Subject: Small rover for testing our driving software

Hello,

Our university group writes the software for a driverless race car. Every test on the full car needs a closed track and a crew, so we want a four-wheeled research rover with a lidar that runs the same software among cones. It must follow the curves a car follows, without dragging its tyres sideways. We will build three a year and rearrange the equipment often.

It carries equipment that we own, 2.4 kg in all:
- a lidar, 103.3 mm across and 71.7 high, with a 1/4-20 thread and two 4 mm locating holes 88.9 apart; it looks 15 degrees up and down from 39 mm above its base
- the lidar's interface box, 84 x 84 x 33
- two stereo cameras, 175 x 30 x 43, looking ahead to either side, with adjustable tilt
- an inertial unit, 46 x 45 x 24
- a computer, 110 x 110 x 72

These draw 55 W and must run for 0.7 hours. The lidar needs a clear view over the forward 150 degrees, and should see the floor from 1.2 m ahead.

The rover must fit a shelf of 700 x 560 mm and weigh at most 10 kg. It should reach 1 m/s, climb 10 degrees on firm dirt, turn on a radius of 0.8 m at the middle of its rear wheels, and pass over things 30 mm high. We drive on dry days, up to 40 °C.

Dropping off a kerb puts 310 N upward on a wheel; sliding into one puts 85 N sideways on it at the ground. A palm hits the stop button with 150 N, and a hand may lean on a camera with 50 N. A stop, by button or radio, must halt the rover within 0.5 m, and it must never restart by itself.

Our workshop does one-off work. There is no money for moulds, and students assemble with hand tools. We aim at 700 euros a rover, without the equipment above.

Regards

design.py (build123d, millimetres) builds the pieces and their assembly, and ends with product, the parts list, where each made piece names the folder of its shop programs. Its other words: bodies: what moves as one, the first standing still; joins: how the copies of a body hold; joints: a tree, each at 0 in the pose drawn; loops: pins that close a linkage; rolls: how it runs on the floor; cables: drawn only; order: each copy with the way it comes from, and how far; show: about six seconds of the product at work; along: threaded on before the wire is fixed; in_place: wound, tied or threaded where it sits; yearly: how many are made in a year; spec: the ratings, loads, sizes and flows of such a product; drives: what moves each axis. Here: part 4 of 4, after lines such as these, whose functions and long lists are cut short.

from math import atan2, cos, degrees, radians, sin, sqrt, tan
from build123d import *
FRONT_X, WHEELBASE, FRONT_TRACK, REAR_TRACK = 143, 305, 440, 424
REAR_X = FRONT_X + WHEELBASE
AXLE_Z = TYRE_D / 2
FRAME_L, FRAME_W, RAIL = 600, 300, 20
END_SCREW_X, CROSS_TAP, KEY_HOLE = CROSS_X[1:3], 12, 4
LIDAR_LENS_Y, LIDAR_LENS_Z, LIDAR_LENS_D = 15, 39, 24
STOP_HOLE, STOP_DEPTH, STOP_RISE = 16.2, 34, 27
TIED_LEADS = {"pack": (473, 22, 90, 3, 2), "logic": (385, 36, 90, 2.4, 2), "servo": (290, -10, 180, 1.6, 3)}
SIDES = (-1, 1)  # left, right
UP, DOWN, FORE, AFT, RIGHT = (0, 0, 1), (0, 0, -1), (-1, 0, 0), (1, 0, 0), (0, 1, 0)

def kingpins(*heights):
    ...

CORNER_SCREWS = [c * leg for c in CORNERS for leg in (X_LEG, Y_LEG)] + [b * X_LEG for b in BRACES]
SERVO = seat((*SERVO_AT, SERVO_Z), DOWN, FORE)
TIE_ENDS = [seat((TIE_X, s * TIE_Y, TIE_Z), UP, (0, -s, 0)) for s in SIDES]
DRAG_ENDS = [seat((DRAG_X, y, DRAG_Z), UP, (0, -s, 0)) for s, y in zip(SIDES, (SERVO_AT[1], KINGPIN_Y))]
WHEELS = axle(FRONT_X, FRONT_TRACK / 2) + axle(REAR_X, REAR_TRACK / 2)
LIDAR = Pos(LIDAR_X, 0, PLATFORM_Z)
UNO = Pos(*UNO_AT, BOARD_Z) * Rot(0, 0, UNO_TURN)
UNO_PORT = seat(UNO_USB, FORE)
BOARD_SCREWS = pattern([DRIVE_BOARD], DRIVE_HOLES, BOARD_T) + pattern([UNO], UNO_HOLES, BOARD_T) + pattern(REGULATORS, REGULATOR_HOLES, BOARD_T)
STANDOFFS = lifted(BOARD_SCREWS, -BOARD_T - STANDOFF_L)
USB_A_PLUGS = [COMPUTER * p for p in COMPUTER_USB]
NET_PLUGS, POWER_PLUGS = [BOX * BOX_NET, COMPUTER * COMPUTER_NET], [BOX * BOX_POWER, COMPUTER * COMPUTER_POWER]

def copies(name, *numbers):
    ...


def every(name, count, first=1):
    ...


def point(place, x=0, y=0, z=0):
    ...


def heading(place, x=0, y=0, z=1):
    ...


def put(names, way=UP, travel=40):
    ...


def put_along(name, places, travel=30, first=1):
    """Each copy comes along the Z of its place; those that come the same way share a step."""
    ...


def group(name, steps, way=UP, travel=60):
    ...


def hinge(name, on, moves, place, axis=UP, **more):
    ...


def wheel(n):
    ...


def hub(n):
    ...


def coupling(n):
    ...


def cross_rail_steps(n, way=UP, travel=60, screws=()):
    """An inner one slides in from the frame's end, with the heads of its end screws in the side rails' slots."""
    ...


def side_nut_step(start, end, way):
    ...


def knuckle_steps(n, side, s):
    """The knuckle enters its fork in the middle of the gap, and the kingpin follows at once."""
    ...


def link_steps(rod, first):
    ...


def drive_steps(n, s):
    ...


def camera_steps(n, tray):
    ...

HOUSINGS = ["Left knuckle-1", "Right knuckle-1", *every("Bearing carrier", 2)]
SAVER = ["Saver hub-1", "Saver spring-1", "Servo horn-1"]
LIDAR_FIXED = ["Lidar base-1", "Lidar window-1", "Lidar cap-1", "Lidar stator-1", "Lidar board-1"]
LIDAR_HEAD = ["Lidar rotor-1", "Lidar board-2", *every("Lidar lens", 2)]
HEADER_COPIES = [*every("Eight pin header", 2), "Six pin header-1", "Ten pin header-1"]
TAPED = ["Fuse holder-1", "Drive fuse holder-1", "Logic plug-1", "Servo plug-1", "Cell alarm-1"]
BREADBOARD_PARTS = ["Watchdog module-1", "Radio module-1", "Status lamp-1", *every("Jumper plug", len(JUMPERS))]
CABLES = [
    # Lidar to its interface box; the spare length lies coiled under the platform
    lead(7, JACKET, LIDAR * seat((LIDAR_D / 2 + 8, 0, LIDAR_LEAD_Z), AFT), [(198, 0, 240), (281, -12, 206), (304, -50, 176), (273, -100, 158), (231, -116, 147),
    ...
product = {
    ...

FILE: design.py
    "bodies": {
        "chassis": ["Side rail-1"],
        "horn": ["Servo output-1", *SAVER, "Horn screw-1", "Horn bolt-1", "Rod end ball-3"],
        "drag link": ["Drag link-1", "Drag link tube-1", *copies("Tube nut", 3, 4), *copies("Rod end", 3, 4), *copies("Jam nut", 3, 4)],
        "tie rod": ["Tie rod-1", "Tie rod tube-1", *copies("Tube nut", 1, 2), *copies("Rod end", 1, 2), *copies("Jam nut", 1, 2)],
        "left knuckle": ["Left knuckle-1", *copies("Knuckle bearing outer", 1, 3), *copies("Wheel bearing outer", 1, 5), "Arm insert-1", "Tie bolt-1", "Rod end ball-1"],
        "right knuckle": ["Right knuckle-1", *copies("Knuckle bearing outer", 2, 4), *copies("Wheel bearing outer", 2, 6), *copies("Arm insert", 2, 3),
                          "Tie bolt-2", "Drag bolt-1", *copies("Rod end ball", 2, 4)],
        **{f"front {side} wheel": [*hub(n), f"Stub axle-{n}"] for n, side in enumerate(("left", "right"), 1)},
        **{f"rear {side} wheel": [*hub(n + 2), f"Rear axle-{n}", f"Motor shaft-{n}", *coupling(n), *copies("Set screw", n, n + 2)] for n, side in enumerate(("left", "right"), 1)},
        "lidar head": LIDAR_HEAD,
    },
    "joins": [
        *[[f"Knuckle bearing outer-{n}", housing, "press"] for n, housing in enumerate(HOUSINGS[:2] * 2, 1)],
        *[[f"Wheel bearing outer-{n}", housing, "press"] for n, housing in enumerate(HOUSINGS * 2, 1)],
        *[[f"Arm insert-{n}", HOUSINGS[n > 1], "press"] for n in (1, 2, 3)],  # set with heat
        *[[f"Circlip-{n}", shaft, "snap"] for n, shaft in enumerate(every("Stub axle", 2) + every("Rear axle", 2), 1)],
        *[[f"Thrust ring-{n}", f"Upper support-{n}", "glue"] for n in (1, 2)],
        *[[pin, "Platform-1", "glue"] for pin in every("Lidar pin", 2)],
        ["Grommet-1", "Deck-1", "glue"],
        *[[f"{leads.title()} cable tie-1", "Deck-1", "tie"] for leads in TIED_LEADS],
        *[[header, "Shield-1", "solder"] for header in HEADER_COPIES],
        # These stick by double-sided tape or their own adhesive back, and of a pair of plugs only the harness's half
        *[[taped, "Deck-1", "glue"] for taped in ("Inertial unit base-1", "Breadboard-1", *TAPED)],
        ["Pack pad-1", "Drive pack holder-1", "glue"], ["Pack pad-2", "Logic pack holder-1", "glue"],
        *[[header, "Controller-1", "press"] for header in HEADER_COPIES],
        *[[part, "Breadboard-1", "press"] for part in BREADBOARD_PARTS],
        *[[plug, "Computer base-1", "press"] for plug in (*every("USB A plug", 4), "Ethernet plug-2", "Barrel plug-2")],
        *[[f"Regulator plug-{n}", f"{load} regulator-1", "press"] for n, load in enumerate(("Lidar", "Lidar", "Servo", "Servo"), 1)],
        *[[plug, "Interface box-1", "press"] for plug in ("Ethernet plug-1", "Barrel plug-1")],
        *[[f"USB C plug-{n}", f"Camera-{n}", "press"] for n in (1, 2)], ["USB B plug-1", "Controller-1", "press"],
    ],
    "joints": [
        hinge("steering servo", "chassis", "horn", SERVO, range=[-53, 32.2]),  # the controller's limits: 30 degrees at the inner wheel, 19 at the outer
        hinge("drag link", "horn", "drag link", DRAG_ENDS[0]),
        hinge("right kingpin", "chassis", "right knuckle", kingpins(AXLE_Z)[1]),
        hinge("tie rod", "right knuckle", "tie rod", TIE_ENDS[1]),
        hinge("left kingpin", "chassis", "left knuckle", kingpins(AXLE_Z)[0]),
        hinge("front left wheel", "left knuckle", "front left wheel", WHEELS[0], (0, -1, 0)),
        hinge("front right wheel", "right knuckle", "front right wheel", WHEELS[1], (0, -1, 0)),
        hinge("rear left wheel", "chassis", "rear left wheel", WHEELS[2], (0, -1, 0)),
        hinge("rear right wheel", "chassis", "rear right wheel", WHEELS[3], (0, -1, 0)),
        hinge("lidar", "chassis", "lidar head", LIDAR * Pos(0, 0, LIDAR_LENS_Z)),
    ],
    "loops": [{"between": ["drag link", "right knuckle"], "at": point(DRAG_ENDS[1]), "axis": list(UP)},
              {"between": ["tie rod", "left knuckle"], "at": point(TIE_ENDS[0]), "axis": list(UP)}],
    "rolls": {"along": list(FORE), "wheels": [[f"{name} wheel", f"Tyre-{n}"] for n, name in enumerate(("front left", "front right", "rear left", "rear right"), 1)]},
    # The wheels' peak is what the 3.1 A limit gives, driving or braking. The motors are the only brake: on a slope the rover creeps, and is parked with a chock.
    "drives": [
        {"joint": "steering servo", "by": ["Servo case-1", "Servo output-1"], "rated": 1.1, "peak": 3.2, "speed": 300},
        {"joint": "rear left wheel", "by": ["Gearbox-1", "Motor shaft-1"], "rated": 0.9, "peak": 1.4, "speed": 1200},
        {"joint": "rear right wheel", "by": ["Gearbox-2", "Motor shaft-2"], "rated": 0.9, "peak": 1.4, "speed": 1200},
        {"joint": "lidar", "by": ["Lidar stator-1", "Lidar rotor-1"], "rated": 0.02, "peak": 0.05, "speed": 7200},
    ],
    # Supply rails
    #   11.1 V, 10 A: drive pack > T-plug > drive fuse holder > main relay > both H-bridges and the servo regulator
    #   7.4 V, 5 A: servo regulator > steering servo (4 A stalled, which is 3 A from the pack)
    #   14.8 V, 7.5 A: logic pack > XT60 plug > fuse holder > computer (3 A) and lidar regulator
    #   12 V, 3 A: lidar regulator > interface box > lidar and its motor (0.7 A)
    #   5 V, 0.9 A a port: computer's USB > cameras, inertial unit, controller > shield > encoders and breadboard
    # Loads and inputs
    #   wheel motors (2 A rated): MOSFET bridges on D4 to D7, limited to 3.1 A (3.3 in a reversal at speed), through the brake relay and the motor leads in the grommet
    #   wheel encoders: shield A0 to A3, by the encoder leads through the grommet
    #   steering servo and its potentiometer: pulse from shield D9, through the servo's plug
    #   stop button: an NC contact in the loop of both relays (5 V coils in series, 0.1 A), by the stop lead. The main relay cuts bridges and servo; the brake relay parts
    #     each motor from its bridge and loads it with 1.8 ohm, which needs no supply and stops the rover from 1.4 m/s in about 0.4 m
    #   radio stop: its contact lies in the same loop, by the red pair; a 50 ms watchdog on shield D2 and D3 enables it; once open it stays so for 2 s
    #   start button: only it brings the drives back after any stop; it charges the rail until the main relay closes and holds itself
    #   loop on D8, switched rail on A5: the controller zeroes its commands at a stop, and stays locked if the rail fails to fall (a welded contact)
    #   packs: bare hobby packs; the controller reads the drive pack on A4 and stops at 10.5 V, the cell alarm sounds at 3.5 V on a cell of the logic pack
    #   status lamp: in the breadboard's columns of the watchdog's last two pins
    #   lidar: its own lead to the interface box, then Ethernet; cameras, inertial unit and controller: USB leads
    #   the only fan is the computer's own
    "cables": CABLES,
    # The leads are laid and wired before shelf and sensor head go on, and each plug comes on its lead
    # Screws and nuts without a lock nut or jam nut go in with threadlocker, a cyanoacrylate one near acrylic
    "order": [
        put(every("Side rail", 2)), side_nut_step(*END_SCREW_X, FORE),
        *cross_rail_steps(2, FORE, FRAME_L / 2, (1, 2)), *cross_rail_steps(3, AFT, FRAME_L / 2, (3, 4)),  # end screws: 3 N m, through the side rails
        side_nut_step(0, END_SCREW_X[0], FORE), side_nut_step(END_SCREW_X[1], FRAME_L, AFT), *cross_rail_steps(1), *cross_rail_steps(4),
        put(every("Corner bracket", 8)), *put_along("Corner screw", CORNER_SCREWS[:16], 20),
        *group("servo unit", [put("Servo plate-1"), put(["Servo case-1", "Servo output-1"]), put(every("Servo washer", 4)), put(every("Servo screw", 4)),
                              put(every("Servo nut", 4), DOWN), put(SAVER, DOWN), put("Horn screw-1", DOWN)], DOWN),
        put(every("Plate screw", 2), DOWN),
        put(every("Motor bracket", 2), DOWN), put(every("Bracket washer", 4), DOWN), put(every("Bracket screw", 4), DOWN),
        *drive_steps(1, -1), *drive_steps(2, 1),
        put(every("Stub rail", 2), DOWN), put(every("Lower support", 2), DOWN), put(every("Lower washer", 4), DOWN), put(every("Lower screw", 4), DOWN, 60),
        put(copies("Corner bracket", 9, 10), DOWN), put(every("Brace screw", 2), FORE), put(copies("Corner screw", 17, 18), DOWN),
        *group("deck unit", [put("Deck-1"), put("Grommet-1"), put(every("Standoff", len(STANDOFFS)) + every("Shelf standoff", 4)),
                             put(every("Standoff screw", len(STANDOFFS) + 4), DOWN)]),
        put(every("Deck washer", 6)), put(every("Deck screw", 6)),
        *knuckle_steps(1, "Left", -1), *knuckle_steps(2, "Right", 1),
        *group("tie rod unit", link_steps("Tie rod", 1), AFT), put(every("Tie bolt", 2), DOWN),
        *group("drag link unit", link_steps("Drag link", 3), DOWN), put(["Horn bolt-1", "Drag bolt-1"], DOWN),
        put(["Computer base-1", "Computer cover-1"]), put(every("Computer screw", 4), DOWN, 20),
        put(["Interface box-1", "Interface lid-1"]), put(every("Box screw", 2)), put(every("Box washer", 2), DOWN), put(every("Box nut", 2), DOWN),
        put([f"Inertial unit {part}-1" for part in ("base", "cover", "socket", "plug", "boot")]),
        put(["Drive board-1", "Controller-1", "Lidar regulator-1", "Servo regulator-1"]), put(every("Board screw", len(BOARD_SCREWS))),
        *group("shield unit", [put("Shield-1"), put(HEADER_COPIES, DOWN)]),
        put(["Breadboard-1", *TAPED]), *put_along("USB B plug", [UNO * UNO_PORT], 15), *[put(part) for part in BREADBOARD_PARTS],
        *put_along("USB A plug", USB_A_PLUGS, 15),
        *put_along("Ethernet plug", NET_PLUGS, 20), *put_along("Barrel plug", POWER_PLUGS, 15),
        *group("mast unit", [put("Stop mast-1"), put(["Stop button body-1", "Stop button head-1"]), {"put": ["Stop button nut-1"], "path": [[0, 0, -STOP_DEPTH], [0, -40, 0]]},
                             put("Start button-1", RIGHT), put("Start button nut-1", (0, -1, 0))], RIGHT),
        put(every("Mast washer", 2), RIGHT), put(every("Mast screw", 2), RIGHT), put(every("Regulator plug", 4)), put("Shelf-1"),
        put(every("Standoff screw", 4, len(STANDOFFS) + 5)),
        put(["Drive pack holder-1", "Logic pack holder-1"]), put(every("Holder screw", 4), UP, 70), put(every("Holder washer", 4), DOWN),
        put(every("Holder nut", 4), DOWN), put(every("Pack pad", 2), UP, 60),
        *[step for n in range(1, 7) for step in group(f"rod {n}", [put(f"Platform rod-{n}"), put(f"Rod nut-{n}", DOWN), put(f"Rod nut-{n + 12}")])],
        put(every("Rod washer", 6), DOWN, 15), put(every("Rod nut", 6, 7), DOWN, 15), put(every("Rod washer", 6, 7), UP, 25),
        *group("sensor head", [
            put("Platform-1"), put(every("Lidar pin", 2)), put(LIDAR_FIXED + LIDAR_HEAD), put("Lidar washer-1", DOWN), put("Lidar screw-1", DOWN),
            put(every("Camera post", 2)), put(every("Foot screw", 8), UP, 50), put(every("Foot washer", 8), DOWN), put(every("Foot nut", 8), DOWN)]),
        *[{"put": every(name, 2, first + 1 + s), "path": [[0, 0, 20], [0, 40 * s, 0]]} for name, first in (("Rod washer", 13), ("Rod nut", 19)) for s in SIDES],
        *camera_steps(1, "Green tray-1"), *camera_steps(2, "Orange tray-1"),
        *[put(wheel(n), heading(place), 70) for n, place in enumerate(WHEELS, 1)], *put_along("Wheel washer", WHEELS), *put_along("Wheel screw", WHEELS),
        {"put": [f"{leads.title()} cable tie-1" for leads in TIED_LEADS], "in_place": "threaded"},
        put(["Drive pack-1", "Logic pack-1"], UP, 60), {"put": ["Drive pack strap-1", "Logic pack strap-1"], "in_place": "threaded"},
        put(["T plug-1", "Balance plug-1"]),
    ],
    "show": [
        {"move": {"roll": 300, "lidar": 1080}, "seconds": 1.5},
        {"move": {"steering servo": -53, "roll": 400, "lidar": 1800}, "seconds": 1},
        {"move": {"steering servo": 32.2, "roll": 550, "lidar": 2880}, "seconds": 1.5},
        {"move": {"steering servo": 0, "roll": 650, "lidar": 3600}, "seconds": 1},
        {"move": {"roll": 0, "lidar": 4680}, "seconds": 1.5},
    ],
    "spec": {
        "grams": 8500,
        "volts": 14.8, "watts": 55, "run_hours": 0.7,  # computer and sensors, on the logic pack
        "loads": [{"on": "Stop button head-1", "newtons": 150, "way": list(DOWN)},  # a blow of the palm
                  {"on": "Camera-1", "newtons": 50, "way": list(DOWN)},  # a hand that leans on it
                  {"on": "Rim-1", "newtons": 85, "way": list(RIGHT), "at": [FRONT_X, -FRONT_TRACK / 2, 0]},  # it slides sideways into a kerb
                  {"on": "Rim-3", "newtons": 85, "way": list(RIGHT), "at": [REAR_X, -REAR_TRACK / 2, 0]},
                  {"on": "Rim-2", "newtons": 310, "way": list(UP)}, {"on": "Rim-4", "newtons": 310, "way": list(UP)},  # it drops off a kerb
                  {"joint": "steering servo", "newton_metres": 3.2}],  # stalled
    },
}
